## Background
Machinery movers shift presses, lathes and transformers through finished factory halls. They often have no room for a forklift or a tow tractor. A maker that sells rigging equipment to them from a catalogue wants a remote-controlled powered machine skate. It carries and drives one end of the machine, while two unpowered skates carry the other end. Those skates, the transmitter and the charger are sold separately.

## Goals
- Move machines of up to 35 t, with 17,000 kg resting on this skate.
- Steer on the spot under that load on dry concrete, while the machine keeps its heading.
- Travel at 4 m/min or more under full load, and never above 7 m/min, so that the operator can walk beside it.
- Work for 4 hours on a charge: 30% of the time travelling, 5% steering, the rest standing.
- Stop and hold by itself when the radio signal is lost or a stop is pressed.

## Constraints
- Catalogue rating: 48 V, 3 kW of drive power.
- The machine rests on the skate through a cross beam, up to 140 mm wide and at least 60 mm high, which must not slide off forwards or backwards.
- Load face at most 210 mm above the floor. The machine may overhang the whole skate.
- At most 950 mm wide and 900 mm long over everything that sticks out.
- At most 300 kg, with points for hoisting it on and off a van.
- At least 8 mm clear of the floor.
- Dry, level floors indoors. It must not mark them.
- 300 a year.

**Design reasoning**

## Turning on the spot sizes the drive
The skate carries 17,000 × 9.81 = 167 kN. At an assumed rolling resistance of 3%, the whole 35 t machine needs 10.3 kN to travel. Turning needs far more.

I drive the left and right rollers against each other. Steered rollers lose: a roller 135 mm in diameter and 120 mm wide sweeps a 181 mm circle, more than the 176 mm between my axles, and it needs steering motors as well.

Each roller stands 88 mm ahead of or behind the centre and 299 mm beside it. At a friction of 0.6, one side grips with 0.6 × 83.4 = 50 kN. The driving part of that is 50 × 88/312 = 14.1 kN, or 950 N·m at the roller's 67.5 mm radius. Rolling resistance adds 170 N·m, so a side needs about 1,120 N·m. With the rollers 300 mm apart instead of 598, it would need about 1,880 N·m. The rollers therefore go to the outer edges.

## A turntable that costs almost no torque
The machine must keep its heading, so the load lies on a disc that turns on the deck. A greased sliding plate at a friction of 0.1 and a 90 mm radius would resist with 1.5 kN·m, or 170 N·m more a side. The drive has no such reserve. A needle thrust bearing, 160 × 200 × 7 mm, carries the weight instead. A 50 mm pin in a bronze bush takes side force, and a washer under the deck keeps the disc down.

Two welded stops with 165 mm between their faces hold the cross beam. A studded rubber pad grips it.

## Two motors that must pass each other
Power fixes the speed. 1,130 N·m at 10.9 rpm is 1.29 kW, or 1.5 kW a side at an estimated 86.5% efficiency. That uses the 3 kW and gives 4.6 m/min.

Each gear motor is 250 mm long with its 80:1 planetary reducer and brake. Two in line need 500 mm, and the inner walls stand 360 mm apart. They therefore lie crosswise, one ahead of the centre and one behind.

That puts each motor 127 mm from the countershaft between its two rollers. A direct gear pair at the same ratio would need a wheel of 185 mm pitch diameter, but there are only 127 mm between belly pan and deck. An idler closes the distance: 17, 24 and 46 teeth of module 2.5, with a wheel 120 mm over its tips. A 26-tooth pinion on the countershaft then drives both 33-tooth roller gears. The total is 80 × 46/17 × 33/26 = 274.8:1, and 4.77 N·m × 274.8 × 0.865 gives 1,130 N·m.

The reducer delivers 1,130/3.43/0.955 = 345 N·m against a rating of 400. Its hollow output turns the pinion by a hexagon, and the pinion has its own needle bearings, so no tooth force reaches the reducer. The gears after the reducer are case-hardened 16MnCr5.

## Rollers and axles
Each roller carries 41.7 kN on two sealed spherical roller bearings. At rest the inner one takes 24 kN and the outer 18 kN. The polyurethane tread spares the floor. It is poured round a turned C45 core, with four grooves as keys. In a turn the floor pushes it sideways with 24 kN, which is 0.53 MPa over the bonded face.

The 50 mm axle stands still in both walls. At rest on a flat floor it bends with 16.6 kN × 82 mm = 1.36 kN·m, or 111 MPa. In a turn the sideways 24 kN at the tread and the tooth force raise this to an estimated 2.9 kN·m, or 240 MPa. If the floor leaves two diagonal rollers carrying everything, the bearings take 61 and 29 kN with the tooth force of travel. That gives 3.2 kN·m and about 260 MPa.

Steering or a stalled drive on such a floor sets the thickness. One roller then takes half the load and all its side's torque, which doubles the turn's 2.9 to 5.8 kN·m. That is 470 MPa, or about 560 where a grippier floor lets the drive reach its peak. A 40 mm axle would see 920 MPa and bend, and the machine above could lurch. Hardened and tempered 42CrMo4 yields at some 650 MPa, so I use that. The bearings for this axle measure 50 × 90 × 28 mm and leave 15 mm of core around them.

## A chassis of welded plate
At 300 a year, I cut 20 mm S355 plates by laser, with tabs that locate them for welding. A second plate under the deck stiffens it below the turntable and carries the drive units. It is notched over each countershaft wheel, whose teeth rise to 137 mm.

Welding distorts, so the bearing seat and the drive seats are milled afterwards, and the axle bores are reamed in line. The first stage of each gear train sits between two milled plates held 60 mm apart by posts. That stage can thus be built and greased on the bench.

## The battery rides behind a hinge
The battery measures 580 × 150 × 100 mm and does not fit beside the motors. It sits in a folded sheet box on two casters. A rigidly fixed box would put payload on the casters at every dip in the floor. Two hinge pins let the casters rise 57 mm or drop 15 mm before lugs meet the chassis.

The lid lies at 153 mm, 37 mm under the load face. At full rise its front edge reaches about 210 mm, still under a machine on a 60 mm beam. A beam that has turned over the box could touch the lid there, which is one more reason for level floors.

The pack holds 48 V × 60 Ah = 2.88 kWh. At an estimated 1.1 kW in travel and 3.6 kW in steering, the duty takes 4 × (0.3 × 1.1 + 0.05 × 3.6) = 2.04 kWh.

## Cables and the stop circuit
Each motor has a power cable and a signal cable. They leave in slack bows between the motors and cross to the box 4 mm below the hinge axis, so pitching hardly pulls them. Grommets guide them in the chassis, and split glands grip them at the box.

The stop button and the receiver's stop contact lie in series with the coils of the contactor and the stop relay. Opening either one cuts the motor driver and the brake supply, whatever the software does. The spring-applied brakes hold 5 × 274.8 = 1,370 N·m a side.

## Assembly and service
1. Weld, machine and paint the chassis, then fit the turntable.
2. Lift each drive unit in from below until its two dowels enter the chassis, and fix it with four M12 screws.
3. Set in the rollers, push the axles through from outside and lock each with one screw.
4. Close the gear bays with pan and covers, pin on the box and plug in the motors.

A drive unit comes out only after its two rollers, because its pinion sits between their gears.

## Check against the brief
- **17,000 kg:** to be tested. Axles pass on paper; the inner roller bearings don't in the case named last below. Deck, treads and, while steering, the roller bearings must be calculated before release, and then need a proof load. An even split of 35 t would be 17.5 t, so the lighter end must go on this skate.
- **Turning on the spot:** to be tested. 1,130 N·m against 1,120 leaves almost no reserve. The 1,500 N·m peak covers grippier floors for seconds only. If the test asks for more, the gears after the reducer must step down further, for which the speed leaves 15%.
- **Speed:** met, 4.6 m/min at rated torque and 6.2 at most.
- **4 hours:** met by calculation. Unbroken travel under load lasts an estimated 2.3 hours, with an eighth of the charge left.
- **Stop and hold:** to be tested. The circuit is laid out to cut the drive and set the brakes by itself.
- **48 V, 3 kW:** met, with two 1.5 kW motors on a 48 V pack.
- **Cross beam:** met. There are 165 mm between the stops, which rise 43 mm above the studs.
- **Load face:** met, 190 mm.
- **Width and length:** met, 829 mm over the link eyes and 780 mm over the casters.
- **Mass:** met by estimate, 260 kg, to be weighed. Four links serve for hoisting.
- **Floor clearance:** 11 mm unloaded; to be tested with the treads pressed down. They may give 3 mm, and their give under 41.7 kN has yet to be worked out.
- **Floors:** met for dry, level halls. The box is ventilated, not sealed. Marking by the treads is to be tested.

Three weak spots remain. A reducer of 400 N·m in 115 × 96 mm is no catalogue item, and the supplier must confirm it, including 460 N·m at peak. The motor pinion's flanks see an estimated 1,450 MPa while steering, against 1,500 that they bear for good, so constant steering with shocks is outside the rating. How long the flanks last at 5% steering, shocks included, must be settled by calculation before release. Steering or a stalled drive on an uneven floor, with one roller taking half the load and all its side's torque, would overload that roller's inner bearing. It would take 48 kN from the load, 51 from the sideways push and 42 from the gear, and none that fits into the roller bears this. That stays open: it takes rollers hung so that all four share the load, which aren't in the model yet, or the buyer's word on how uneven the floors get. Until then the manual must have uneven spots levelled with steel plates before the skate drives there.

design.py (build123d, millimetres) builds the pieces and their assembly, and ends with product, the parts list, where each made piece names the folder of its shop programs. Its other words: bodies: what moves as one, the first standing still; joins: how the copies of a body hold; joints: a tree, each at 0 in the pose drawn; stops: copies that meet at the end of a range; loops: pins that close a linkage; couples: gears, screws, belts and cables; rolls: how it runs on the floor; cables: drawn only; order: each copy with the way it comes from, and how far; show: about six seconds of the product at work; along: threaded on before the wire is fixed; carries: the load of its use; yearly: how many are made in a year; spec: the ratings, loads, sizes and flows of such a product; drives: what moves each axis; tools: tool points with their payload; tolerances: datums, sizes and fits that matter, by piece. Part 1 of 3:

FILE: design.py
"""Remote-controlled powered machine skate, 35 t class: a welded chassis on four geared rollers, a turntable, and a battery box on casters."""

import math

from build123d import *


# ---------------------------------------------------------------- chassis
HALF_W, HALF_L = 390, 208
WALL, WALL_BOTTOM, WALL_TOP = 20, 28, 140
BAY_Y = HALF_L - WALL
DECK_W, DECK_T, DECK_CORNER, EDGE_R = 468, 20, 6, 2
DECK_TOP = WALL_TOP + DECK_T
DECK_TAB_X, DECK_TAB_W = 107, 26
SLOT_PLAY = 0.25
SIDE_X, SIDE_T = 361, 20
SIDE_FACE = SIDE_X + SIDE_T
SIDE_TAB = (55, 112)
INNER_X, INNER_TAB = 180, (64, 104)  # walls under the deck
LOW_EDGE, LOW_EDGE_Y = 13.5, 176  # their lower edge backs the belly pan
ARCH_W = 100  # the notch that a drive unit's nose rises into
DOUBLER_T, DOUBLER_HALF_L, DOUBLER_TAB_Y, DOUBLER_EYE_D = 20, 80, 58, 72  # a second plate under the deck, from one inner wall to the other
DOUBLER_Z = WALL_TOP - DOUBLER_T
DOUBLER_HOLES = [(x, y) for x in (-55, 55) for y in (-55, 55)]  # for the fixture; they also vent the lap
NOTCH_X, NOTCH_HALF_L, NOTCH_R = 91, 44, 10  # its notch over each counter wheel
SEAT_X, SEAT_CUT, TAP_RUN_OUT = (70, 179), 1, 4  # its seats for the drive units, whose screw holes end in the deck
CABLE_WAYS, CABLE_WAY_D = [(-82, 104), (-36, 104)], 32  # x and z, through chassis and box, close to the axis of the box's hinge
SIDE_HOLE_D = 26
FIXTURE_HOLES, FIXTURE_HOLE_D = [(x, y) for x in (-45, 45) for y in (-112, 112)], 6.6  # under the load disc
SHEET, SHEET_R = 2, 2
COVER_X, COVER_HALF_L = (235, SIDE_FACE), 206
COVER_SCREWS_X, WALL_SCREW_Y, WALL_THREAD = (255, 361), HALF_L - WALL / 2, 12
PAN_HALF_W, PAN_BOTTOM, PAN_SIDE_Y, PAN_SCREWS_X = 237, 11, 186, (-220, 0, 220)
GUARD_HALF_L, GUARD_NOTCH_D, GUARD_GAP = 181, 87, 1  # flanges of pan and covers meet round the roller gears' hubs, and shut the greased gears in

# ---------------------------------------------------------------- lifting links
LINK_BAR, LINK_L, LINK_H, LINK_R, LINK_GAP = 16, 131, 74, 32, 1
LINK_X, LINK_Z = SIDE_FACE + 10, 104
EYE_BAR, EYE_R, EYE_SPAN = 14, 16.5, 70

# ---------------------------------------------------------------- rollers
ROLLER_D, ROLLER_W, ROLLER_X, TREAD_EDGE = 135, 120, 239, 3
AXLE_Y, AXLE_Z = 88, ROLLER_D / 2
AXLE_BORE, AXLE_D, AXLE_SPIGOT = 50, 49.97, 20
FLAG_R, FLAG_NOSE_R, FLAG_REACH, FLAG_T, FLAG_DROP, FLAG_BEVEL_D = 27, 12, 40, 10, 14, 30  # it passes inside the lifting link and below its eyes
CORE_D, CORE_END, CORE_RELIEF_D, CORE_RELIEF = 120, 17, 82, 2
TREAD_KEYS, TREAD_KEY_W, TREAD_KEY_D = (15, 45, 75, 105), 6, 117  # grooves that hold the tread against side force
ROLLER_BEARING = (50, 90, 28)  # BS2-2210, the sealed 22210: bore, outside, width
SEAT_PRESS = 0.04  # the outer rings turn under load: P7
BEARING_AT = (CORE_END + CORE_RELIEF, 83)  # from the core's gear end
CLIP_GROOVE_D, CLIP_GROOVE_W, CLIP_T = 93.5, 3.15, 3  # DIN 472, 90 mm bore
SLEEVE_D, SLEEVE_BORE, END_PLAY = 55, 50.5, 0.5
PILOT_W, PILOT_PLAY = 6, 1  # a flange centres each short sleeve in the roller until the axle is through
GEAR_BORE, GEAR_PILOT_D, GEAR_PILOT = 57, 84, 2
GEAR_SPIGOT_D = GEAR_PILOT_D - 0.04
GEAR_BOLTS, GEAR_BOLT_R, GEAR_SINK_D = 6, 35, 11  # M6, whose heads fit between the bore and the teeth
GEAR_PINS, GEAR_PIN_D, GEAR_PIN_L = (30, 150, 270), 8, 24  # spring pins on the screws' circle carry the torque: ISO 8752

# ---------------------------------------------------------------- drive units
FIRST_STAGE, FINAL_STAGE = (2.5, 25), (3, 20)  # module and pressure angle
BACKLASH, HOB_TIP = 0.15, 0.2  # the hob's corner radius is in modules
MOTOR_TEETH, IDLER_TEETH, WHEEL_TEETH, PINION_TEETH, ROLLER_TEETH = 17, 24, 46, 26, 33
REDUCTION, MOTOR_TOP_RPM = 80, 4000
SHAFT_Z, MOTOR_AT, MOTOR_TURN = 77, (-127, 74), -30  # the gear motor is turned so that its screws clear the idler's bearing
MOTOR_PLATE_X, MOTOR_PLATE_T, BEARING_PLATE_X, BEARING_PLATE_T = 73, 25, 158, 20
GAP_X = MOTOR_PLATE_X + MOTOR_PLATE_T
PLATE_END_R, PLATE_REAR, PLATE_TOP, PLATE_RELIEF, FOOT_Y, FOOT_Z = 59, 68, DOUBLER_Z + SEAT_CUT, 2, -67, 27
NOSE_D, NOSE_LIP, NOSE_LIP_D, HUMP_R = 96, 3, 72, 52
UNIT_SCREWS_Y, DOWEL_Y, DOWEL, DOWEL_PLAY = (-54, 54), -71, (10, 20), 0.1
POST_D, POST_SPIGOT, POST_PLAY, POST_R = 20, (14, 6), 0.02, 48
NEEDLE_BEARING, JOURNAL_D, JOURNAL_L, NEEDLE_LIP_D = (25.02, 38, 20), 24.99, 20.5, 32  # the idler's NKS 25, whose needles run on a hardened h5 journal
THRUST_WASHER, GEAR_PLAY = (25.1, 42, 1), 0.25  # AS 2542
MOTOR_NEEDLES, MOTOR_JOURNAL_D, MOTOR_LIP_D, MOTOR_WASHER = (30.02, 40, 20), 29.99, 35, (30.1, 47, 1)  # the motor pinion's NK 30/20, likewise, and its AS 3047
IDLER_HUB_D, IDLER_HUB = 36, 0.5
TAIL_BEARING, TAIL_LIP_D = (25, 47, 22), 41  # NKIS 25: it floats; a roller bearing in the nose locates the countershaft
JOURNAL_PRESS, RING_PRESS = 0.01, 0.02  # k5 and N7
PINION_BEARING, PINION_CLIP = (40, 80, 28), (83.5, 2.65, 2.5)  # BS2-2208 in the nose, and its DIN 472 clip: the groove's diameter and width, the clip's thickness
WHEEL_X, WHEEL_W = 103, 53
PINION_X, PINION_W = 201, 32
ROLLER_GEAR_X, ROLLER_GEAR_W, MESH_TRAVEL = 202, 30, 10
COLLAR_D, SPACER_D, SPACER_FLANGE = 48, (31, 45), 3
SHAFT_WASHER_D, WASHER_T, SHAFT_SETBACK = 31, 6, 0.5  # a shaft ends so far short of what its end washer clamps
HEX_AF, HEX_PLAY, HEX_CORNERS_D, HEX_BORE = 34, 0.15, 38.5, 32.5  # the wheel drives the countershaft by a hexagon
STUB_AF, STUB_CORNERS_D, STUB_L = 25, 28.2, 32  # and the reducer's hollow output the motor pinion, so that it takes no tooth force
REDUCER_D, REDUCER_L, FLANGE_BOLT_CIRCLE, FLANGE_THREAD, PILOT_D, PILOT_H = 115, 96, 100, 16, 80, 2.5  # the face of a 115 frame reducer, with four M8
MOTOR_D, MOTOR_L, BRAKE_D, BRAKE_L = 100, 130, 90, 24  # a flat brake, 17 thick, under its cover
GLANDS, GLAND_H = {"power": 108, "signal": 132}, 14  # behind the reducer's face

# ---------------------------------------------------------------- turntable
DISC_D, DISC_T, DISC_Z = 292, 20, DECK_TOP + 2
DISC_TOP = DISC_Z + DISC_T
DISC_HOLES = [(125, 0), (0, 125), (-125, 0), (0, -125)]  # for the fixture, under the pad
PAD_D, PAD_T, STUD_H, STUD_R = 278, 3, 5, (9, 5)
STUD_RINGS = [(128, 40), (109, 34), (90, 28), (71, 22), (52, 16), (33, 10), (14, 4)]  # radius, count
STOP_L, STOP_T, STOP_H, STOP_Y, STOP_R, STOP_MARGIN, STOP_RIM = 154, 15, 51, 90, 10, 6, 3
THRUST, RACE_T, THRUST_SEAT_D, THRUST_SINK = (160, 200, 7), 1, 200.4, 1  # AXK 160200 between two AS washers
BOSS_D, BOSS_H = THRUST[0] - 0.2, DISC_Z - DECK_TOP  # the disc's boss guides the cage and the upper washer
FELT, FELT_SEAT_D, FELT_SQUEEZE = (204, 220, 6), 222, 0.2  # soft wool felt, 0.2 g/cm3: the disc's own weight presses it home
PIN_D, PIN_PLAY, PIN_SEAT_D, PIN_SEAT_PLAY, PIN_BEVEL = 50, 0.2, 44, 0.05, 6  # the pin goes right through the disc, and is welded flush under the pad
BUSH_D, BUSH_PRESS, PIVOT_WASHER_D, PIVOT_LIFT = 60, 0.08, 68, 0.5  # the bush closes by 0.08 as it is pressed in; the washer reaches under the deck

# ---------------------------------------------------------------- box
TRAY, TRAY_R = 3, 3
TRAY_HALF_W, TRAY_FRONT, TRAY_REAR, TRAY_BOTTOM = 387, -557.5, -243, 33
TRAY_FLOOR = TRAY_BOTTOM + TRAY
FRONT_TOP, REAR_TOP, REAR_HALF_W, REAR_LIP = 126, 127, 382, 53
WELL, SHELF_TOP = 78, 66
WELL_X, WELL_Y = TRAY_HALF_W - WELL, TRAY_FRONT + WELL
PANEL_FACE = 376
LID_HALF_W, LID_TOP, LID_FRONT, LID_CREASE_Y, LID_NOSE_Z = 388, 153, -561, -536, 128
SKIRT_BOTTOM, LID_REAR_BOTTOM = 106, 129
LID_FLANGE_Y, LID_FLANGE_Z, LID_EAR_Y, LID_EAR_Z = (-529, -283), 137, -325, 130
LID_AXIS, LID_OPEN = (TRAY_REAR + 4, 128), 75
LID_HINGE_X, LID_HINGE_L, LID_HINGE_LEAF, LID_HINGE_HOLES = 200, 50, 18, (30, 12)
LUG_X, LUG_T, LUG_R, LUG_PLAY, LUG_HEEL, LUG_TOE = 290, 12, 14, 1.5, (14.5, 20), (14.5, 69)  # the casters can rise 57 and drop 15
BOX_AXIS, HINGE_PIN_D, HINGE_BORE, HINGE_GROOVE_D, HINGE_GROOVE_W = (-226, 108), 11.85, 12, 9, 1.15
KNOB_D, KNOB_L, KNOB_WAIST, KNOB_RIM = 18, 20, 10, 4  # the hinge pins are drawn by a waisted knob, with the box propped
BUTTON_X, BUTTON_Z, BUTTON_HOLE, WINDOW, CUP_DEPTH = 323, 91, 19.2, 30, 12
LATCH_X, LATCH_STAND, BAIL_PIVOT, BAIL_L, BAIL_BAR = 247, 8, (1.5, -10), 32, 3
LATCH_PIVOT = (TRAY_FRONT - LATCH_STAND, 92)
LATCH_SCREWS_Z, LATCH_SETTING = (2, -20), 3  # the latch is set to its keeper in slots
LATCH_DRAW = 0.4  # it is set so much lower than where its bail first bears: bail and lid give that far, and the lever takes some 20 N to open
KEEPER_T, KEEPER_W, KEEPER_H, KEEPER_TONGUE, KEEPER_HOLES = 1.5, 26, 9, 14, 17
CASTER_INSET, CASTER_TRAIL, CASTER_D, CASTER_W = 51, 20, 42, 32
CASTER_X, CASTER_Y = WELL_X + CASTER_INSET, WELL_Y - CASTER_INSET
CASTER_H = SHELF_TOP - TRAY
STRUT_X, STRUT_FOOT, STRUT_HEAD, STRUT_EYE_W, STRUT_BUSH_D, STRUT_BUSH_BORE = 395, (-528, 89), (-307, 140), 8, 8, 6.2
STRUT_TUBE_D, STRUT_TUBE_L, STRUT_ROD_D, STRUT_EYE_D = 12, 160, 4, 14

# ---------------------------------------------------------------- electrics
BATTERY, BATTERY_Y = (580, 150, 100), -455
HANDLE_X, HANDLE = 250, (25, 120, 9)  # the pack's two strap handles: width, length and height, lying flat
BATTERY_PAD, BATTERY_PAD_SIZE = 3, (BATTERY[0], BATTERY[1] - 4, 6)
STRAP_X, STRAP_W, STRAP_FOOT, STRAP_SCREW, STRAP_PLAY = 180, 30, 21, 14.5, 0.5
STRAP_PAD_SIZE, STRAP_SQUEEZE = (STRAP_W, BATTERY[1] - 10, 3), 0.6
STRAP_RISE = BATTERY[2] + 2 * BATTERY_PAD - STRAP_SQUEEZE
DRIVER, DRIVER_AT, DRIVER_HOLES = (180, 100, 60), (195, -305), (194, 88)
CONTACTOR_AT, CONTACTOR_HOLES = (-215, -300), 64
FUSE_AT, FUSE_HOLES = (-270, -305), 88
CONVERTER_AT, CONVERTER_HOLES = (-320, -428), 72
RECEIVER_AT, RECEIVER_HOLES = (-110, -356), 56
RELAY, RELAY_AT, RELAY_HOLES = (44, 30, 32), (-28, -356), 58
BOARD, BOARD_CORNER, BOARD_AT, BOARD_HOLES, STANDOFF_H = (100, 70, 1.6), 2, (-120, -297), (90, 60), 12
BOARD_PLUGS = {"supply": (-43, -14), "coil": (-42, 2), "fan": (-42, 17), "relay": (-24, 29), "start": (-24, -28), "receiver": (2, -28), "stop": (26, -28), "driver": (43, 0)}
FAN_AT, FAN, FAN_T, FAN_HOLES, FAN_BORE = (-285, 82), 60, 25, 50, 57  # y and z on the left side panel
SWITCH_AT, SWITCH_HOLES, SWITCH_WINDOW = (-352, 70), 48, (32, 22)
SOCKET_AT, SOCKET_HOLES, SOCKET_D = (-430, 72), 36, 22
METER_AT, METER_HOLES, METER_WINDOW = (-365, 101), 48, (34, 16)
GLAND_THREAD = 10
ANTENNA_AT, ANTENNA_D, ANTENNA_L, ANTENNA_THREAD = (-505, 122), 9, 30, 4.5  # a quarter-wave stub, ahead of the strut's sweep and within the link eyes' width
SMA_D, SMA_PITCH, SMA_L, SMA_TAIL, SMA_HOLE, SMA_NUT = 6.35, 0.706, 11.4, 10, 6.6, (8, 2, 2)  # RP-SMA bulkhead jack, 1/4-36 UNS, put through from inside
VENTS = (336, -395, 4, 16, 110, 6)  # x, y, count, pitch, length and width of the air outlet in the floor

# ---------------------------------------------------------------- screws
PITCH = {3: 0.5, 4: 0.7, 5: 0.8, 6: 1, 8: 1.25, 10: 1.5, 12: 1.75}
CLEAR = {3: 3.4, 4: 4.5, 5: 5.5, 6: 6.6, 8: 9, 10: 11, 12: 13.5}
CAP_HEAD = {3: (5.5, 2.5), 4: (7, 3), 5: (8.5, 4), 6: (10, 5), 8: (13, 6), 10: (16, 8), 12: (18, 10)}  # ISO 4762: head, key
SINK_D, SINK = 14, 9  # counterbore for an M8 cap screw
BUTTON_HEAD = {4: (7.6, 2.2, 2.5), 5: (9.5, 2.75, 3)}  # ISO 7380: head, height, key
CLINCH_HOLE = 5.4  # self-clinching nut M4
LOCK_NUT = {4: (7, 3.2, 5), 5: (8, 4.7, 6.2), 6: (10, 5.2, 7), 10: (16, 8.4, 11.4)}  # ISO 10511: flats, hexagon, height
SUNK_HEAD_D, END_SCREW_L, END_THREAD = 17.92, 20, 19  # ISO 10642 M8

UP = (Align.CENTER, Align.CENTER, Align.MIN)
DOWN = (Align.CENTER, Align.CENTER, Align.MAX)
BOTH = (1, -1)


# ================================================================ sketches and tools that pieces share
def section(*points):
    """Half the section of a round piece, from (radius, height) corners; a third number breaks that corner."""
    corners = []
    for before, corner, after in zip(points[-1:] + points[:-1], points, points[1:] + points[:1]):
        here = Vector(*corner[:2])
        corners += [here + (Vector(*p[:2]) - here).normalized() * corner[2] for p in (before, after)] if corner[2:] else [here]
    return Plane.XZ * Face(Wire.make_polygon(corners))


def folded(points, thickness, radius):
    """The section of a folded sheet. The points are the sharp corners of one face; the metal lies to their left."""
    points = [Vector(*p) for p in points]
    ways = [(b - a).normalized() for a, b in zip(points, points[1:])]
    lefts = [Vector(-w.Y, w.X) for w in ways]
    mitres = [(a + b) / (1 + a.dot(b)) for a, b in zip(lefts[:1] + lefts, lefts + lefts[-1:])]
    others = [p + m * thickness for p, m in zip(points, mitres)]
    face = Face(Wire.make_polygon(points + others[::-1]))
    for k in range(1, len(points) - 1):
        outside, inside = (points[k], others[k]) if ways[k - 1].cross(ways[k]).Z > 0 else (others[k], points[k])
        for corner, r in ((outside, radius + thickness), (inside, radius)):
            face = face.fillet_2d(r, [face.vertices().sort_by_distance(corner)[0]])
    return face


def teeth(count, module, pressure):
    """The outline of a hobbed spur gear, with a tooth on +x."""
    pitch_r, angle, step = module * count / 2, math.radians(pressure), 2 * math.pi / count
    base_r, tip_r = pitch_r * math.cos(angle), pitch_r + module
    corner, reach = HOB_TIP * module, (1.25 - HOB_TIP) * module
    land = math.pi * module / 4 + BACKLASH / 2 - reach * math.tan(angle) - corner / math.cos(angle)
    involute = lambda a: math.tan(a) - a
    half = lambda r: (math.pi * module / 2 - BACKLASH) / (2 * pitch_r) + involute(angle) - involute(math.acos(base_r / r))
    at = lambda r, a: Vector(r * math.cos(a), r * math.sin(a))

    def cut_by_corner(normal):
        shift = reach / math.tan(normal)
        x, y = shift + corner * math.cos(normal), pitch_r - reach - corner * math.sin(normal)
        return math.hypot(x, y), step / 2 - math.atan2(x, y) + (shift - land) / pitch_r

    root = [cut_by_corner(angle + (math.pi / 2 - angle) * share) for share in (1, 0.5, 0.25, 0.1, 0)]
    (root_r, root_half), low_r = root[0], root[-1][0]
    flank = [root[-1]] + [(r, half(r)) for r in ((low_r + pitch_r) / 2, pitch_r, (pitch_r + tip_r) / 2, tip_r)]
    edges = []
    for k in range(count):
        middle = k * step
        edges += [Edge.make_spline([at(r, middle + way * a) for r, a in curve]) for way in BOTH for curve in (root, flank)]
        edges.append(Edge.make_three_point_arc(*(at(tip_r, middle + way * half(tip_r)) for way in (-1, 0, 1))))
        edges.append(Edge.make_three_point_arc(*(at(root_r, middle + a) for a in (root_half, step / 2, step - root_half))))
    return Face(Wire(edges))


def blind_thread(size, depth):
    """The section of a blind tapped hole that runs down from z = 0, with its drilled end."""
    core, drilled = (size - PITCH[size]) / 2, depth + 3 * PITCH[size]
    return section((0, 0), (size / 2, 0), (size / 2, -depth), (core, -depth), (core, -drilled), (0, -drilled - 0.6 * core))


def tapping(size, depth):
    return Solid.revolve(blind_thread(size, depth), 360, Axis.Z)


def grid(pitch_x, pitch_y, centre=(0, 0)):
    """Two or four places round a centre."""
    return sorted({(centre[0] + a * pitch_x / 2, centre[1] + b * pitch_y / 2) for a in BOTH for b in BOTH})


def polar(radius, angles, centre=(0, 0)):
    return [(centre[0] + radius * math.cos(math.radians(a)), centre[1] + radius * math.sin(math.radians(a))) for a in angles]


def ring(bore, outside, width, edge=0.3):
    with BuildPart() as piece:
        revolve(section((bore / 2, 0, edge), (outside / 2, 0, edge), (outside / 2, width, edge), (bore / 2, width, edge)), Axis.Z)
    return piece.part


def middle_and_size(span, play=0):
    return (span[0] + span[1]) / 2, span[1] - span[0] + 2 * play


AXLES = [(-AXLE_Y, AXLE_Z), (AXLE_Y, AXLE_Z)]
FLAG_SCREWS = [(way * (AXLE_Y - FLAG_REACH * math.cos(math.radians(FLAG_DROP))), AXLE_Z - FLAG_REACH * math.sin(math.radians(FLAG_DROP))) for way in BOTH]
EYES_Y = [y + way * EYE_SPAN / 2 for y, _ in AXLES for way in (-1, 1)]
PLATE_MIDDLES = (MOTOR_PLATE_X + MOTOR_PLATE_T / 2, BEARING_PLATE_X + BEARING_PLATE_T / 2)
UNIT_SCREWS = [(way * x, way * y) for way in BOTH for x in PLATE_MIDDLES for y in UNIT_SCREWS_Y]
UNIT_DOWELS = [(way * x, way * DOWEL_Y) for way in BOTH for x in PLATE_MIDDLES]
WALL_TOP_SCREWS = [way * x for way in BOTH for x in COVER_SCREWS_X]


# ================================================================ chassis: plates are drawn flat, their thickness along z
def make_deck():
    with BuildPart() as deck:
        with BuildSketch():
            RectangleRounded(DECK_W, 2 * HALF_L, DECK_CORNER)
        extrude(amount=DECK_T)
        fillet(deck.edges().group_by(Axis.Z)[-1], EDGE_R)
        with Locations(*grid(2 * DECK_TAB_X, 2 * HALF_L)):
            Box(DECK_TAB_W + 2 * SLOT_PLAY, 2 * (WALL + SLOT_PLAY), DECK_T, align=UP, mode=Mode.SUBTRACT)
        with Locations((0, 0, DECK_T)):
            CounterBoreHole(BUSH_D / 2, THRUST_SEAT_D / 2, THRUST_SINK)
        chamfer(deck.edges().filter_by(GeomType.CIRCLE).filter_by(lambda e: abs(e.radius - BUSH_D / 2) < 0.01).sort_by(Axis.Z)[-1], 0.5)
        with Locations(*FIXTURE_HOLES):
            Hole(FIXTURE_HOLE_D / 2)
        with Locations(*UNIT_SCREWS):
            add(Rot(180, 0, 0) * tapping(12, TAP_RUN_OUT), mode=Mode.SUBTRACT)
    return deck.part


def make_doubler():
    tab_y, tab_w = middle_and_size((DOUBLER_TAB_Y, DOUBLER_HALF_L))
    seat_x, seat_w = middle_and_size(SEAT_X)
    with BuildPart() as doubler:
        with BuildSketch():
            Rectangle(2 * INNER_X, 2 * DOUBLER_HALF_L)
            with Locations(*grid(2 * INNER_X + WALL, 2 * tab_y)):
                Rectangle(WALL, tab_w)
            with Locations(*grid(2 * INNER_X, 0)):
                RectangleRounded(2 * (INNER_X - NOTCH_X), 2 * NOTCH_HALF_L, NOTCH_R, mode=Mode.SUBTRACT)
            Circle(DOUBLER_EYE_D / 2, mode=Mode.SUBTRACT)
        extrude(amount=DOUBLER_T)
        with Locations(*grid(2 * seat_x, 0)):
            Box(seat_w, 2 * DOUBLER_HALF_L, SEAT_CUT, align=UP, mode=Mode.SUBTRACT)
        with Locations(*UNIT_SCREWS):
            Hole(12 / 2)
        with Locations(*DOUBLER_HOLES):
            Hole(FIXTURE_HOLE_D / 2)
        with Locations(*UNIT_DOWELS):
            Cylinder((DOWEL[0] + DOWEL_PLAY) / 2, SEAT_CUT + DOWEL[1] / 2 + 1, align=UP, mode=Mode.SUBTRACT)
    return doubler.part


def end_wall(cable_ways):
    with BuildPart() as wall:
        with BuildSketch():
            with Locations((0, WALL_BOTTOM)):
                RectangleRounded(2 * HALF_W, WALL_TOP - WALL_BOTTOM, 2, align=(Align.CENTER, Align.MIN))
            with Locations((DECK_TAB_X, WALL_TOP), (-DECK_TAB_X, WALL_TOP)):
                Rectangle(DECK_TAB_W, DECK_T, align=(Align.CENTER, Align.MIN))
            z, height = middle_and_size(SIDE_TAB, SLOT_PLAY)
            with Locations(*[(way * (SIDE_X + SIDE_T / 2), z) for way in BOTH]):
                Rectangle(SIDE_T + 2 * SLOT_PLAY, height, mode=Mode.SUBTRACT)
            z, height = middle_and_size(INNER_TAB, SLOT_PLAY)
            with Locations((INNER_X + WALL / 2, z), (-INNER_X - WALL / 2, z)):
                Rectangle(WALL + 2 * SLOT_PLAY, height, mode=Mode.SUBTRACT)
            for way in cable_ways:
                with Locations(way):
                    Circle(CABLE_WAY_D / 2, mode=Mode.SUBTRACT)
        extrude(amount=WALL)
        with BuildSketch(Plane.XZ):  # the chassis' rounded upright corners are ground as bevels, the wall being too long for the mill
            with Locations((HALF_W, WALL), (-HALF_W, WALL)):
                RegularPolygon(EDGE_R, 4)
        extrude(amount=-WALL_TOP, mode=Mode.SUBTRACT)
        with Locations(*[Location((x, WALL_TOP, WALL / 2), (-90, 0, 0)) for x in WALL_TOP_SCREWS], *[Location((x, WALL_BOTTOM, WALL / 2), (90, 0, 0)) for x in PAN_SCREWS_X]):
            add(tapping(5, WALL_THREAD), mode=Mode.SUBTRACT)
    return wall.part


def make_front_wall():
    return end_wall(CABLE_WAYS)


def make_rear_wall():
    return end_wall([])


def make_side_wall():
    with BuildPart() as wall:
        with BuildSketch():
            with Locations((0, WALL_BOTTOM)):
                Rectangle(2 * BAY_Y, WALL_TOP - WALL_BOTTOM, align=(Align.CENTER, Align.MIN))
            z, height = middle_and_size(SIDE_TAB)
            with Locations((0, z)):
                Rectangle(2 * HALF_L, height)
            with Locations((0, SHAFT_Z)):
                Circle(SIDE_HOLE_D / 2, mode=Mode.SUBTRACT)
        extrude(amount=SIDE_T)
        with Locations(*[(y, z, SIDE_T) for y, z in AXLES]):
            CounterSinkHole(AXLE_BORE / 2, AXLE_BORE / 2 + 0.5, counter_sink_angle=90)
        with Locations(*FLAG_SCREWS):
            Hole(10 / 2)
    return wall.part


def make_inner_wall():
    end = [(LOW_EDGE_Y, LOW_EDGE), (LOW_EDGE_Y, WALL_BOTTOM), (BAY_Y, WALL_BOTTOM), (BAY_Y, INNER_TAB[0]), (HALF_L, INNER_TAB[0]), (HALF_L, INNER_TAB[1]), (BAY_Y, INNER_TAB[1]), (BAY_Y, WALL_TOP)]
    tab_y, tab_w = middle_and_size((DOUBLER_TAB_Y, DOUBLER_HALF_L), SLOT_PLAY)
    with BuildPart() as wall:
        with BuildSketch():
            Polygon(*end, *[(-y, z) for y, z in end[::-1]], align=None)
            SlotCenterToCenter(2 * SHAFT_Z, ARCH_W, rotation=90, mode=Mode.SUBTRACT)
            with Locations((tab_y, WALL_TOP), (-tab_y, WALL_TOP)):
                Rectangle(tab_w, 2 * (DOUBLER_T + SLOT_PLAY), mode=Mode.SUBTRACT)
        extrude(amount=WALL)
        with Locations(*[(y, z, WALL) for y, z in AXLES]):
            CounterSinkHole(AXLE_BORE / 2, AXLE_BORE / 2 + 0.5, counter_sink_angle=90)
    return wall.part


def make_chassis_lug():
    with BuildPart() as lug:
        with BuildSketch():
            Circle(LUG_R)
            Rectangle(-HALF_L - BOX_AXIS[0], 2 * LUG_R, align=(Align.MIN, Align.CENTER))
        extrude(amount=LUG_T)
        Hole(HINGE_BORE / 2)
    return lug.part


def make_link_eye():
    with BuildPart() as eye:
        with BuildLine() as path:
            Line((SIDE_FACE - LINK_X, -EYE_R), (0, -EYE_R))
            ThreePointArc((0, -EYE_R), (EYE_R, 0), (0, EYE_R))
            Line((0, EYE_R), (SIDE_FACE - LINK_X, EYE_R))
        with BuildSketch(Plane((SIDE_FACE - LINK_X, -EYE_R, 0), z_dir=(1, 0, 0))):
            Circle(EYE_BAR / 2)
        sweep(path=path.wire())
    return eye.part


def make_lifting_link():
    """Hangs from its upper bar, which lies on x. The joint in that bar is welded shut."""
    with BuildPart() as link:
        with BuildLine() as path:
            FilletPolyline((LINK_GAP / 2, 0), (LINK_L / 2, 0), (LINK_L / 2, -LINK_H), (-LINK_L / 2, -LINK_H), (-LINK_L / 2, 0), (-LINK_GAP / 2, 0), radius=LINK_R)
        with BuildSketch(Plane((LINK_GAP / 2, 0, 0), z_dir=(1, 0, 0))):
            Circle(LINK_BAR / 2)
        sweep(path=path.wire())
    return link.part


def make_bay_cover():
    """Its inner edge is folded down between gears and treads, out of sight."""
    x, width = middle_and_size(COVER_X)
    edge, bend, axle_z = -width / 2, SHEET + SHEET_R, AXLE_Z - WALL_TOP
    with BuildPart() as cover:
        with BuildSketch():
            RectangleRounded(width, 2 * COVER_HALF_L, 4)
            with Locations(*[(at - x, way * WALL_SCREW_Y) for at in COVER_SCREWS_X for way in BOTH]):
                Circle(CLEAR[5] / 2, mode=Mode.SUBTRACT)
            with Locations((edge, 0)):  # room for the flange, with a relief at each end
                Rectangle(2 * (bend + 1), 2 * (GUARD_HALF_L + SHEET), mode=Mode.SUBTRACT)
        extrude(amount=SHEET)
        extrude(Plane.XZ * folded([(edge + bend + 1, SHEET), (edge, SHEET), (edge, axle_z + GUARD_GAP / 2)], SHEET, SHEET_R), GUARD_HALF_L, both=True)
        with BuildSketch(Plane.YZ.offset(edge)):
            with Locations(*grid(2 * AXLE_Y, 0, (0, axle_z))):
                Circle(GUARD_NOTCH_D / 2)
        extrude(amount=SHEET, mode=Mode.SUBTRACT)
    return cover.part


def make_belly_pan():
    rise, bend, axle_z = WALL_BOTTOM - SHEET - PAN_BOTTOM, SHEET + SHEET_R, AXLE_Z - PAN_BOTTOM
    half = [(PAN_SIDE_Y, 0), (PAN_SIDE_Y, rise), (COVER_HALF_L, rise)]
    end = [(PAN_HALF_W, 0), (PAN_HALF_W, axle_z - GUARD_GAP / 2)]
    with BuildPart() as pan:
        extrude(Plane.YZ * folded([(-y, z) for y, z in half[::-1]] + half, SHEET, SHEET_R), PAN_HALF_W - bend - 1, both=True)
        extrude(Plane.XZ * folded([(-x, z) for x, z in end[::-1]] + end, SHEET, SHEET_R), GUARD_HALF_L, both=True)
        with BuildSketch(Plane.YZ):
            with Locations(*grid(2 * AXLE_Y, 0, (0, axle_z))):
                Circle(GUARD_NOTCH_D / 2)
        extrude(amount=PAN_HALF_W, both=True, mode=Mode.SUBTRACT)
        with Locations(*[(x, way * WALL_SCREW_Y) for x in PAN_SCREWS_X for way in BOTH]):
            Hole(CLEAR[6] / 2)
    return pan.part


# ================================================================ rollers: round pieces are drawn about z, which points outboard
AXLE_L = SIDE_FACE - INNER_X
CLIP_AT = BEARING_AT[1] + ROLLER_BEARING[2]
GEAR_PIN_PLACES = polar(GEAR_BOLT_R, GEAR_PINS)
ROLLER_GEAR_L = ROLLER_X + GEAR_PILOT - ROLLER_GEAR_X
SLEEVE_X = [INNER_X + WALL + END_PLAY, ROLLER_X + BEARING_AT[0] + ROLLER_BEARING[2], ROLLER_X + CLIP_AT]
SLEEVE_L = [ROLLER_X + BEARING_AT[0] - SLEEVE_X[0], ROLLER_X + BEARING_AT[1] - SLEEVE_X[1], SIDE_X - END_PLAY - SLEEVE_X[2]]


def tread_keys():
    return [section(*[(d / 2, z + way * TREAD_KEY_W / 2) for d, way in ((TREAD_KEY_D, -1), (CORE_D + 2, -1), (CORE_D + 2, 1), (TREAD_KEY_D, 1))]) for z in TREAD_KEYS]


def make_axle():  # from hardened and tempered bar; its spigot is welded into the flag's bevel
    with BuildPart() as axle:
        revolve(section((0, 0), (AXLE_D / 2, 0, 2), (AXLE_D / 2, AXLE_L, 0.5), (AXLE_SPIGOT / 2, AXLE_L), (AXLE_SPIGOT / 2, AXLE_L + FLAG_T, 1), (0, AXLE_L + FLAG_T)), Axis.Z)
    return axle.part


def make_axle_flag():
    lean = math.acos((FLAG_R - FLAG_NOSE_R) / FLAG_REACH)
    heel, nose = [(x + r * math.cos(lean), r * math.sin(lean)) for x, r in ((0, FLAG_R), (FLAG_REACH, FLAG_NOSE_R))]
    with BuildPart() as flag:
        with BuildSketch():
            with BuildLine():
                ThreePointArc(heel, (-FLAG_R, 0), (heel[0], -heel[1]))
                Line((heel[0], -heel[1]), (nose[0], -nose[1]))
                ThreePointArc((nose[0], -nose[1]), (FLAG_REACH + FLAG_NOSE_R, 0), nose)
                Line(nose, heel)
            make_face()
            with Locations((FLAG_REACH, 0)):
                Circle(CLEAR[10] / 2, mode=Mode.SUBTRACT)
        extrude(amount=FLAG_T)
        with Locations((0, 0, FLAG_T)):
            CounterSinkHole(AXLE_SPIGOT / 2 + SLOT_PLAY, FLAG_BEVEL_D / 2, counter_sink_angle=90)
    return flag.part


def make_roller_core():
    seat = (ROLLER_BEARING[1] - SEAT_PRESS) / 2
    with BuildPart() as core:
        revolve(section((GEAR_BORE / 2, GEAR_PILOT, 0.5), (GEAR_PILOT_D / 2, GEAR_PILOT), (GEAR_PILOT_D / 2, 0, 0.5), (CORE_D / 2, 0), (CORE_D / 2, ROLLER_W), (seat, ROLLER_W, 1),
                        (seat, BEARING_AT[0]), (CORE_RELIEF_D / 2, BEARING_AT[0]), (CORE_RELIEF_D / 2, CORE_END), (GEAR_BORE / 2, CORE_END)), Axis.Z)
        with Locations((0, 0, CLIP_AT)):
            Cylinder(CLIP_GROOVE_D / 2, CLIP_GROOVE_W, align=UP, mode=Mode.SUBTRACT)
        with PolarLocations(GEAR_BOLT_R, GEAR_BOLTS):
            Cylinder(6 / 2, CORE_END, align=UP, mode=Mode.SUBTRACT)
        with Locations(*GEAR_PIN_PLACES):
            Cylinder(GEAR_PIN_D / 2, BEARING_AT[0], align=UP, mode=Mode.SUBTRACT)
        for key in tread_keys():
            revolve(key, Axis.Z, mode=Mode.SUBTRACT)
    return core.part


def make_tread():
    with BuildPart() as tread:
        Cylinder(ROLLER_D / 2, ROLLER_W, align=UP)
        fillet(tread.edges().filter_by(GeomType.CIRCLE), TREAD_EDGE)
        Hole(CORE_D / 2)
        for key in tread_keys():
            revolve(key, Axis.Z)
    return tread.part


def make_roller_gear():
    pilot = GEAR_SPIGOT_D / 2
    with BuildPart() as gear:
        extrude(teeth(ROLLER_TEETH, *FINAL_STAGE), ROLLER_GEAR_W, dir=(0, 0, 1))
        revolve(section((0, ROLLER_GEAR_W), (pilot, ROLLER_GEAR_W), (pilot, ROLLER_GEAR_L, 0.5), (0, ROLLER_GEAR_L)), Axis.Z)
        Hole(GEAR_BORE / 2)
        with PolarLocations(GEAR_BOLT_R, GEAR_BOLTS), Locations(Rot(180, 0, 0)):
            CounterBoreHole(CLEAR[6] / 2, GEAR_SINK_D / 2, SINK)
        with Locations(*GEAR_PIN_PLACES):
            Hole(GEAR_PIN_D / 2)
    return gear.part


def make_gear_pin():
    with BuildPart() as pin:
        add(ring(GEAR_PIN_D - 3, GEAR_PIN_D + 0.04, GEAR_PIN_L, 0.7))
        Box(GEAR_PIN_D, 0.6, GEAR_PIN_L, align=(Align.MIN, Align.CENTER, Align.MIN), mode=Mode.SUBTRACT)
    return pin.part


def make_inner_sleeve():
    return ring(SLEEVE_BORE, SLEEVE_D, SLEEVE_L[0])


def flanged_sleeve(length, housing_d, flange_at):
    with BuildPart() as sleeve:
        add(ring(SLEEVE_BORE, SLEEVE_D, length))
        with Locations((0, 0, flange_at)):
            add(ring(SLEEVE_D - 1, housing_d - PILOT_PLAY, PILOT_W))
    return sleeve.part


def make_bearing_sleeve():
    return flanged_sleeve(SLEEVE_L[1], CORE_RELIEF_D, (SLEEVE_L[1] - PILOT_W) / 2)


def make_race_spacer():
    return ring(CORE_RELIEF_D, ROLLER_BEARING[1] - 0.2, SLEEVE_L[1])


def make_outer_sleeve():
    return flanged_sleeve(SLEEVE_L[2], ROLLER_BEARING[1], SLEEVE_L[2] - PILOT_W - 1)


def bearing_rings(bore, outside, width):
    """The inner ring, and the outer ring with the seals and rolling elements."""
    land, edge = bore + 0.3 * (outside - bore), 1
    with BuildPart() as outer:
        shoulder = outside / 2 - 0.12 * (outside - bore)
        revolve(section((land / 2 + 0.1, 0.5), (shoulder, 0.5), (shoulder, 0), (outside / 2, 0, edge), (outside / 2, width, edge), (shoulder, width), (shoulder, width - 0.5), (land / 2 + 0.1, width - 0.5)), Axis.Z)
    return ring(bore, land, width), outer.part


def bore_clip(groove_d, thickness):
    with BuildPart() as clip:
        with BuildSketch():
            Circle(groove_d / 2)
            with Locations((1.5, 0)):
                Circle(groove_d / 2 - 5.5, mode=Mode.SUBTRACT)
            Rectangle(groove_d, 16, align=(Align.MIN, Align.CENTER), mode=Mode.SUBTRACT)
        extrude(amount=thickness)
    return clip.part


# ================================================================ drive units
# A unit is built on the bench between two plates, and screwed up against the doubler. Its gears and needle bearings are packed with grease.
def idler_place():
    """Below the line from the motor pinion to the wheel, in mesh with both."""
    near, far = (FIRST_STAGE[0] * (IDLER_TEETH + count) / 2 for count in (MOTOR_TEETH, WHEEL_TEETH))
    line = Vector(0, SHAFT_Z) - Vector(*MOTOR_AT)
    dip = math.acos((near**2 + line.length**2 - far**2) / (2 * near * line.length))
    return polar(near, [math.degrees(math.atan2(line.Y, line.X) - dip)], MOTOR_AT)[0]


SHAFT_AT, IDLER_AT = (0, SHAFT_Z), idler_place()
NEEDLE_SEATS = [(MOTOR_AT, MOTOR_NEEDLES, MOTOR_LIP_D), (IDLER_AT, NEEDLE_BEARING, NEEDLE_LIP_D)]  # place, bearing, and the motor plate's lip behind it
SEATS = NEEDLE_SEATS + [(SHAFT_AT, TAIL_BEARING, TAIL_LIP_D)]
FLANGE_ANGLES = (45, 135, 225, 315)
MOTOR_SCREWS = polar(FLANGE_BOLT_CIRCLE / 2, [MOTOR_TURN + a for a in FLANGE_ANGLES], MOTOR_AT)
POSTS = polar(POST_R, [MOTOR_TURN + a for a in (90, 180, 270)], MOTOR_AT)
PLATE_PADS = [(-DOUBLER_HALF_L, -NOTCH_HALF_L), (NOTCH_HALF_L, PLATE_REAR)]
GAP = BEARING_PLATE_X - GAP_X
GEARS_X, GEARS_W = GAP_X + THRUST_WASHER[2] + GEAR_PLAY, GAP - 2 * (THRUST_WASHER[2] + GEAR_PLAY)
STUB_ROOT = MOTOR_PLATE_X + PILOT_H + SHAFT_SETBACK - GEARS_X
NOSE_L = BEARING_PLATE_T + WALL
NOSE_BEARING_X, TAIL_X = BEARING_PLATE_X + NOSE_L - NOSE_LIP - PINION_BEARING[2], GAP_X - TAIL_BEARING[2]
NOSE_CLIP = NOSE_BEARING_X - BEARING_PLATE_X
SHAFT_X = TAIL_X + SHAFT_SETBACK
SHAFT_STEPS = [x - SHAFT_X for x in (WHEEL_X + SHAFT_SETBACK, NOSE_BEARING_X + PINION_BEARING[2], PINION_X, PINION_X + PINION_W)]
HEX_END = SHAFT_STEPS[0] + WHEEL_W + SHAFT_SETBACK
COLLAR_L, SPACER_L = NOSE_BEARING_X - WHEEL_X - WHEEL_W, WHEEL_X - GAP_X


def plate_outline(hump=False, stock=0):
    """A unit's plate. Its two pads lie against the doubler, and the screws' heads against its foot; stock is left on these."""
    (motor_y, motor_z), top, foot, step = MOTOR_AT, PLATE_TOP - PLATE_RELIEF, FOOT_Z - stock, FOOT_Y + stock
    with BuildSketch() as outline:
        Polygon((motor_y, motor_z - PLATE_END_R), (step, motor_z - PLATE_END_R), (step, foot), (PLATE_REAR, foot), (PLATE_REAR, top), (motor_y, top), align=None)
        with Locations(MOTOR_AT):
            Circle(PLATE_END_R)
        for y, length in map(middle_and_size, PLATE_PADS):
            with Locations((y, top)):
                Rectangle(length, 2 * (PLATE_RELIEF + stock))
        if hump:
            with Locations(SHAFT_AT):
                Circle(HUMP_R)
            with Locations((0, foot)):
                Rectangle(2 * HUMP_R, HUMP_R, align=(Align.CENTER, Align.MAX), mode=Mode.SUBTRACT)
    return outline.sketch


def unit_plate(thickness, hump=False):
    with BuildPart() as plate:
        extrude(plate_outline(hump), thickness)
        with Locations(*[Location((y, PLATE_TOP, thickness / 2), (-90, 0, 0)) for y in UNIT_SCREWS_Y]):
            Hole(CLEAR[12] / 2)
        with Locations(Location((DOWEL_Y, PLATE_TOP, thickness / 2), (-90, 0, 0))):
            Hole((DOWEL[0] - RING_PRESS) / 2, DOWEL[1] / 2)
    return plate.part


def bearing_seat(d, depth, lip_d, length):
    """A seat that runs down from z = 0, with a lead-in, and the hole through its lip."""
    return Solid.revolve(section((0, 0), (d / 2 + 0.5, 0), (d / 2, -0.5), (d / 2, -depth), (lip_d / 2, -depth), (lip_d / 2, -length), (0, -length)), 360, Axis.Z)


def make_motor_plate():
    with BuildPart() as plate:
        add(unit_plate(MOTOR_PLATE_T))
        for at, (_, outside, width), lip_d in SEATS:
            with Locations((*at, MOTOR_PLATE_T)):
                add(bearing_seat(outside - RING_PRESS, width, lip_d, MOTOR_PLATE_T), mode=Mode.SUBTRACT)
        with Locations(*[(y, z, MOTOR_PLATE_T) for y, z in MOTOR_SCREWS]):
            CounterBoreHole(CLEAR[8] / 2, SINK_D / 2, SINK)
        with Locations(*[(y, z, MOTOR_PLATE_T) for y, z in POSTS]):
            CounterBoreHole(8 / 2, POST_SPIGOT[0] / 2, POST_SPIGOT[1])
        with Locations(MOTOR_AT):
            Cylinder(PILOT_D / 2, PILOT_H + SHAFT_SETBACK, align=UP, mode=Mode.SUBTRACT)
    return plate.part


def make_bearing_plate():
    """Its nose reaches through the inner wall, and carries the countershaft close behind the pinion."""
    with BuildPart() as plate:
        add(unit_plate(BEARING_PLATE_T, hump=True))
        with Locations((*SHAFT_AT, BEARING_PLATE_T)):
            Cylinder(NOSE_D / 2, NOSE_L - BEARING_PLATE_T, align=UP)
        with Locations(SHAFT_AT):
            add(Rot(180, 0, 0) * bearing_seat(PINION_BEARING[1], NOSE_L - NOSE_LIP, NOSE_LIP_D, NOSE_L), mode=Mode.SUBTRACT)
        with Locations((*SHAFT_AT, NOSE_CLIP)):
            Cylinder(PINION_CLIP[0] / 2, PINION_CLIP[1], align=DOWN, mode=Mode.SUBTRACT)
        for at, (_, outside, _), _ in NEEDLE_SEATS:
            with Locations(at), Locations(Rot(180, 0, 0)):
                CounterSinkHole((outside - RING_PRESS) / 2, (outside - RING_PRESS) / 2 + 0.5, counter_sink_angle=90)
        with Locations(*POSTS):
            Cylinder(POST_SPIGOT[0] / 2, POST_SPIGOT[1], align=UP, mode=Mode.SUBTRACT)
        with Locations(*[(y, z, BEARING_PLATE_T) for y, z in POSTS]):
            CounterBoreHole(CLEAR[8] / 2, SINK_D / 2, SINK)
    return plate.part


def make_plate_post():
    spigot, length = (POST_SPIGOT[0] - POST_PLAY) / 2, POST_SPIGOT[1] - SHAFT_SETBACK
    with BuildPart() as post:
        revolve(section((0, -length), (spigot, -length, 0.5), (spigot, 0), (POST_D / 2, 0, 0.3), (POST_D / 2, GAP, 0.3), (spigot, GAP), (spigot, GAP + length, 0.5), (0, GAP + length)), Axis.Z)
        Hole(CLEAR[8] / 2)
    return post.part


def off_hexagon(across, outside):
    """What is milled off a round shaft to leave a hexagon."""
    with BuildSketch() as waste:
        Circle(outside / 2)
        RegularPolygon((across - HEX_PLAY) / 2, 6, major_radius=False, mode=Mode.SUBTRACT)
    return waste.sketch

def make_motor_pinion():  # crowned by 0.015, which is too little to draw
    journal, corners, tip = MOTOR_JOURNAL_D / 2, STUB_CORNERS_D / 2, STUB_ROOT - STUB_L
    with BuildPart() as pinion:
        revolve(section((0, tip), (corners, tip, 2), (corners, STUB_ROOT), (journal, STUB_ROOT + 2), (journal, GEARS_W + JOURNAL_L, 1), (0, GEARS_W + JOURNAL_L)), Axis.Z)
        extrude(teeth(MOTOR_TEETH, *FIRST_STAGE), GEARS_W, dir=(0, 0, 1))
        extrude(Pos(0, 0, tip) * off_hexagon(STUB_AF, MOTOR_JOURNAL_D + 1), STUB_L, dir=(0, 0, 1), mode=Mode.SUBTRACT)
    return pinion.part


def make_idler():  # crowned likewise
    journal, hub = JOURNAL_D / 2, IDLER_HUB_D / 2
    with BuildPart() as idler:
        revolve(section((0, -JOURNAL_L), (journal, -JOURNAL_L, 1), (journal, 0), (hub, 0), (hub, GEARS_W), (journal, GEARS_W), (journal, GEARS_W + JOURNAL_L, 1), (0, GEARS_W + JOURNAL_L)), Axis.Z)
        extrude(Pos(0, 0, IDLER_HUB) * teeth(IDLER_TEETH, *FIRST_STAGE), GEARS_W - 2 * IDLER_HUB, dir=(0, 0, 1))
    return idler.part


def make_countershaft():  # its pinion is crowned likewise
    journal, seat, corners = (TAIL_BEARING[0] + JOURNAL_PRESS) / 2, (PINION_BEARING[0] + JOURNAL_PRESS) / 2, HEX_CORNERS_D / 2
    wheel, shoulder, pinion, end = SHAFT_STEPS
    with BuildPart() as shaft:
        revolve(section((0, 0), (journal, 0, 1), (journal, wheel), (corners, wheel, 2.5), (corners, HEX_END), (seat, HEX_END + 2), (seat, shoulder), (COLLAR_D / 2, shoulder), (COLLAR_D / 2, pinion), (0, pinion)), Axis.Z)
        extrude(Pos(0, 0, pinion) * teeth(PINION_TEETH, *FINAL_STAGE), end - pinion, dir=(0, 0, 1))
        extrude(Pos(0, 0, wheel) * off_hexagon(HEX_AF, 2 * seat), HEX_END - wheel, dir=(0, 0, 1), mode=Mode.SUBTRACT)
        add(Rot(180, 0, 0) * tapping(8, END_THREAD), mode=Mode.SUBTRACT)
    return shaft.part


def bored_wheel():
    bore = HEX_BORE / 2
    with BuildPart() as wheel:
        extrude(teeth(WHEEL_TEETH, *FIRST_STAGE), WHEEL_W, dir=(0, 0, 1))
        revolve(section((0, 0), (bore + 0.5, 0), (bore, 0.5), (bore, WHEEL_W - 0.5), (bore + 0.5, WHEEL_W), (0, WHEEL_W)), Axis.Z, mode=Mode.SUBTRACT)
    return wheel.part


def make_counter_wheel():
    with BuildPart() as wheel:
        add(bored_wheel())
        with BuildSketch():
            RegularPolygon(HEX_AF / 2, 6, major_radius=False)
        extrude(amount=WHEEL_W, mode=Mode.SUBTRACT)
    return wheel.part


def make_wheel_collar():
    return ring(PINION_BEARING[0] + 0.5, COLLAR_D, COLLAR_L)


def make_wheel_spacer():
    bore, (small, large), neck = TAIL_BEARING[0] + 0.3, SPACER_D, SPACER_L - SPACER_FLANGE
    with BuildPart() as spacer:
        revolve(section((bore / 2, 0, 0.3), (small / 2, 0, 0.3), (small / 2, neck), (large / 2, neck, 0.3), (large / 2, SPACER_L, 0.3), (bore / 2, SPACER_L, 0.3)), Axis.Z)
    return spacer.part


def end_washer(outside):
    """Takes a countersunk M8 screw, ISO 10642."""
    with BuildPart() as washer:
        revolve(section((0, 0), (outside / 2, 0, 0.5), (outside / 2, WASHER_T, 0.5), (0, WASHER_T)), Axis.Z)
        with Locations((0, 0, WASHER_T)):
            CounterSinkHole(CLEAR[8] / 2, SUNK_HEAD_D / 2, counter_sink_angle=90)
    return washer.part


def make_shaft_washer():
    return end_washer(SHAFT_WASHER_D)


def make_unit_dowel():
    d, length = DOWEL
    with BuildPart() as dowel:
        revolve(section((0, 0), (d / 2, 0, 0.5), (d / 2, length, 1), (0, length)), Axis.Z)
    return dowel.part


# The gear motor is one bought unit; z = 0 is its flange face.
MOTOR_FRONT = -REDUCER_L
MOTOR_BACK = MOTOR_FRONT - MOTOR_L
FLANGE_HOLES = polar(FLANGE_BOLT_CIRCLE / 2, FLANGE_ANGLES)


def make_reducer_case():
    with BuildPart() as case:
        revolve(section((22.6, PILOT_H), (PILOT_D / 2 - 0.02, PILOT_H, 0.5), (PILOT_D / 2 - 0.02, 0), (REDUCER_D / 2, 0, 0.5), (REDUCER_D / 2, MOTOR_FRONT, 3), (9.6, MOTOR_FRONT),
                        (9.6, -80.5), (40.1, -80.5), (40.1, -36), (22.6, -36)), Axis.Z)
        with Locations(*FLANGE_HOLES):
            Cylinder(8 / 2, FLANGE_THREAD, align=DOWN, mode=Mode.SUBTRACT)
    return case.part


def make_reducer_output():
    with BuildPart() as output:
        revolve(section((0, PILOT_H), (22.5, PILOT_H), (22.5, -36.1), (40, -36.1), (40, -80.4), (0, -80.4)), Axis.Z)
        with BuildSketch(Plane.XY.offset(PILOT_H)):
            RegularPolygon(STUB_AF / 2, 6, major_radius=False)
        extrude(amount=-STUB_L - 1, mode=Mode.SUBTRACT)
    return output.part


def make_motor_stator():
    with BuildPart() as stator:
        revolve(section((9.6, MOTOR_FRONT), (MOTOR_D / 2, MOTOR_FRONT, 2), (MOTOR_D / 2, MOTOR_BACK, 2), (9.6, MOTOR_BACK), (9.6, MOTOR_BACK + 22), (28, MOTOR_BACK + 22), (28, MOTOR_FRONT - 22), (9.6, MOTOR_FRONT - 22)), Axis.Z)
        with Locations(*[Location((MOTOR_D / 2 - 2, 0, -behind), (0, 90, 0)) for behind in GLANDS.values()]):
            Cylinder(9, GLAND_H + 2, align=UP)
    return stator.part


def make_motor_rotor():
    with BuildPart() as rotor:
        revolve(section((0, -80.9), (9.5, -80.9), (9.5, MOTOR_FRONT - 22.1), (27.5, MOTOR_FRONT - 22.1), (27.5, MOTOR_BACK + 22.1), (9.5, MOTOR_BACK + 22.1), (9.5, MOTOR_BACK - 18), (0, MOTOR_BACK - 18)), Axis.Z)
    return rotor.part


def make_motor_brake():
    with BuildPart() as brake:
        revolve(section((9.6, MOTOR_BACK), (BRAKE_D / 2, MOTOR_BACK), (BRAKE_D / 2, MOTOR_BACK - BRAKE_L, 3), (0, MOTOR_BACK - BRAKE_L), (0, MOTOR_BACK - 19), (9.6, MOTOR_BACK - 19)), Axis.Z)
    return brake.part


# ================================================================ turntable
THRUST_Z = DECK_TOP - THRUST_SINK
DISC_SEAT, DISC_FELT = THRUST_Z + THRUST[2] - DISC_Z, DECK_TOP + FELT[2] - FELT_SQUEEZE - DISC_Z
PIN_Z = WALL_TOP - PIVOT_LIFT
PIN_L = DISC_TOP - PIN_Z


def make_load_disc():
    with BuildPart() as disc:
        Cylinder(DISC_D / 2, DISC_T, align=UP)
        fillet(disc.edges().filter_by(GeomType.CIRCLE), 3)
        Cylinder(FELT_SEAT_D / 2, DISC_FELT, align=UP, mode=Mode.SUBTRACT)
        Cylinder(THRUST_SEAT_D / 2, DISC_SEAT, align=UP, mode=Mode.SUBTRACT)
        revolve(section((0, -BOSS_H), (BOSS_D / 2, -BOSS_H, 1), (BOSS_D / 2, DISC_SEAT), (0, DISC_SEAT)), Axis.Z)
        with Locations((0, 0, DISC_T)):
            CounterSinkHole(PIN_SEAT_D / 2, PIN_SEAT_D / 2 + PIN_BEVEL, counter_sink_angle=90)
        with Locations(*DISC_HOLES):
            Hole(FIXTURE_HOLE_D / 2)
    return disc.part


def make_load_stop():
    with BuildPart() as stop:
        with BuildSketch() as outline:
            Rectangle(STOP_L, STOP_H, align=(Align.CENTER, Align.MIN))
            fillet(outline.vertices().group_by(Axis.Y)[-1], STOP_R)
        extrude(amount=STOP_T)
        fillet([e for e in stop.edges().filter_by(Plane.XY) if e.center().Y > 1], EDGE_R)
    return stop.part


def stud_places():
    """Rings of studs, less those where a stop stands."""
    places = [Rot(0, 0, 360 * (k + 0.5) / count) * Pos(r, 0, PAD_T) for r, count in STUD_RINGS for k in range(count)]
    room = STOP_MARGIN + 2
    return [p for p in places if math.hypot(max(abs(p.position.X) - STOP_L / 2, 0), max(abs(abs(p.position.Y) - STOP_Y) - STOP_T / 2, 0)) > room]


def stud():
    return Solid.make_loft([Wire.make_polygon([Vector(r, 0, z).rotate(Axis.Z, 30 + 60 * k) for k in range(6)]) for r, z in zip(STUD_R, (0, STUD_H))], ruled=True)


def make_studded_pad():
    with BuildPart() as pad:
        Cylinder(PAD_D / 2, PAD_T, align=UP)
        with Locations(*stud_places()):
            add(stud())
        with BuildSketch(Plane.XY.offset(PAD_T)):  # a rim round each stop
            with Locations((0, STOP_Y), (0, -STOP_Y)):
                RectangleRounded(STOP_L + 2 * (STOP_MARGIN + STOP_RIM), STOP_T + 2 * (STOP_MARGIN + STOP_RIM), STOP_MARGIN + STOP_RIM)
        extrude(amount=STUD_H - 1, taper=5)
        with BuildSketch():
            with Locations((0, STOP_Y), (0, -STOP_Y)):
                RectangleRounded(STOP_L + 2 * STOP_MARGIN, STOP_T + 2 * STOP_MARGIN, STOP_MARGIN)
        extrude(amount=PAD_T + STUD_H, taper=-2, mode=Mode.SUBTRACT)
    return pad.part


def make_pivot_pin():
    journal, spigot, shoulder = (PIN_D - PIN_PLAY) / 2, (PIN_SEAT_D - PIN_SEAT_PLAY) / 2, DISC_Z - BOSS_H - PIN_Z
    with BuildPart() as pin:
        revolve(section((0, 0), (journal, 0, 1), (journal, shoulder), (spigot, shoulder), (spigot, PIN_L, 1), (0, PIN_L)), Axis.Z)
        add(Rot(180, 0, 0) * tapping(8, END_THREAD), mode=Mode.SUBTRACT)
    return pin.part


def make_pivot_bush():
    return ring(PIN_D, BUSH_D + BUSH_PRESS, DECK_T - THRUST_SINK, 0.5)


def make_pivot_washer():
    return end_washer(PIVOT_WASHER_D)


def make_felt_ring():
    with BuildPart() as felt:
        Cylinder(FELT[1] / 2, FELT[2], align=UP)
        Hole(FELT[0] / 2)
    return felt.part


# ================================================================ box: tray, panels and lid are drawn about the middle of the tray's rear lower edge
BOX_ORIGIN = Pos(0, TRAY_REAR, TRAY_BOTTOM)
STRAP_SCREWS = grid(2 * STRAP_X, BATTERY[1] + 2 * STRAP_SCREW, (0, BATTERY_Y))
M5_FLOOR = STRAP_SCREWS + grid(*DRIVER_HOLES, DRIVER_AT) + grid(0, CONTACTOR_HOLES, CONTACTOR_AT) + grid(0, FUSE_HOLES, FUSE_AT)
M4_FLOOR = grid(0, CONVERTER_HOLES, CONVERTER_AT) + grid(RECEIVER_HOLES, 0, RECEIVER_AT) + grid(RELAY_HOLES, 0, RELAY_AT)
STANDOFFS, STANDOFF_D = grid(*BOARD_HOLES, BOARD_AT), 4.2
HINGE_SCREWS_X = [way * LID_HINGE_X + side * LID_HINGE_HOLES[0] / 2 for way in BOTH for side in BOTH]
LATCH_SCREWS = [(way * LATCH_X, LATCH_PIVOT[1] + z) for way in BOTH for z in LATCH_SCREWS_Z]
PANEL_SCREWS = grid(SWITCH_HOLES, 0, SWITCH_AT) + grid(SOCKET_HOLES, 0, SOCKET_AT) + grid(METER_HOLES, 0, METER_AT)
FAN_SCREWS = grid(FAN_HOLES, FAN_HOLES, FAN_AT)


def in_box(plane):
    """A plane of the product's frame, as the tray and the lid have it."""
    return Plane(BOX_ORIGIN.inverse() * plane.location)


def facing_front(y):
    return in_box(Plane.XZ.offset(-y))
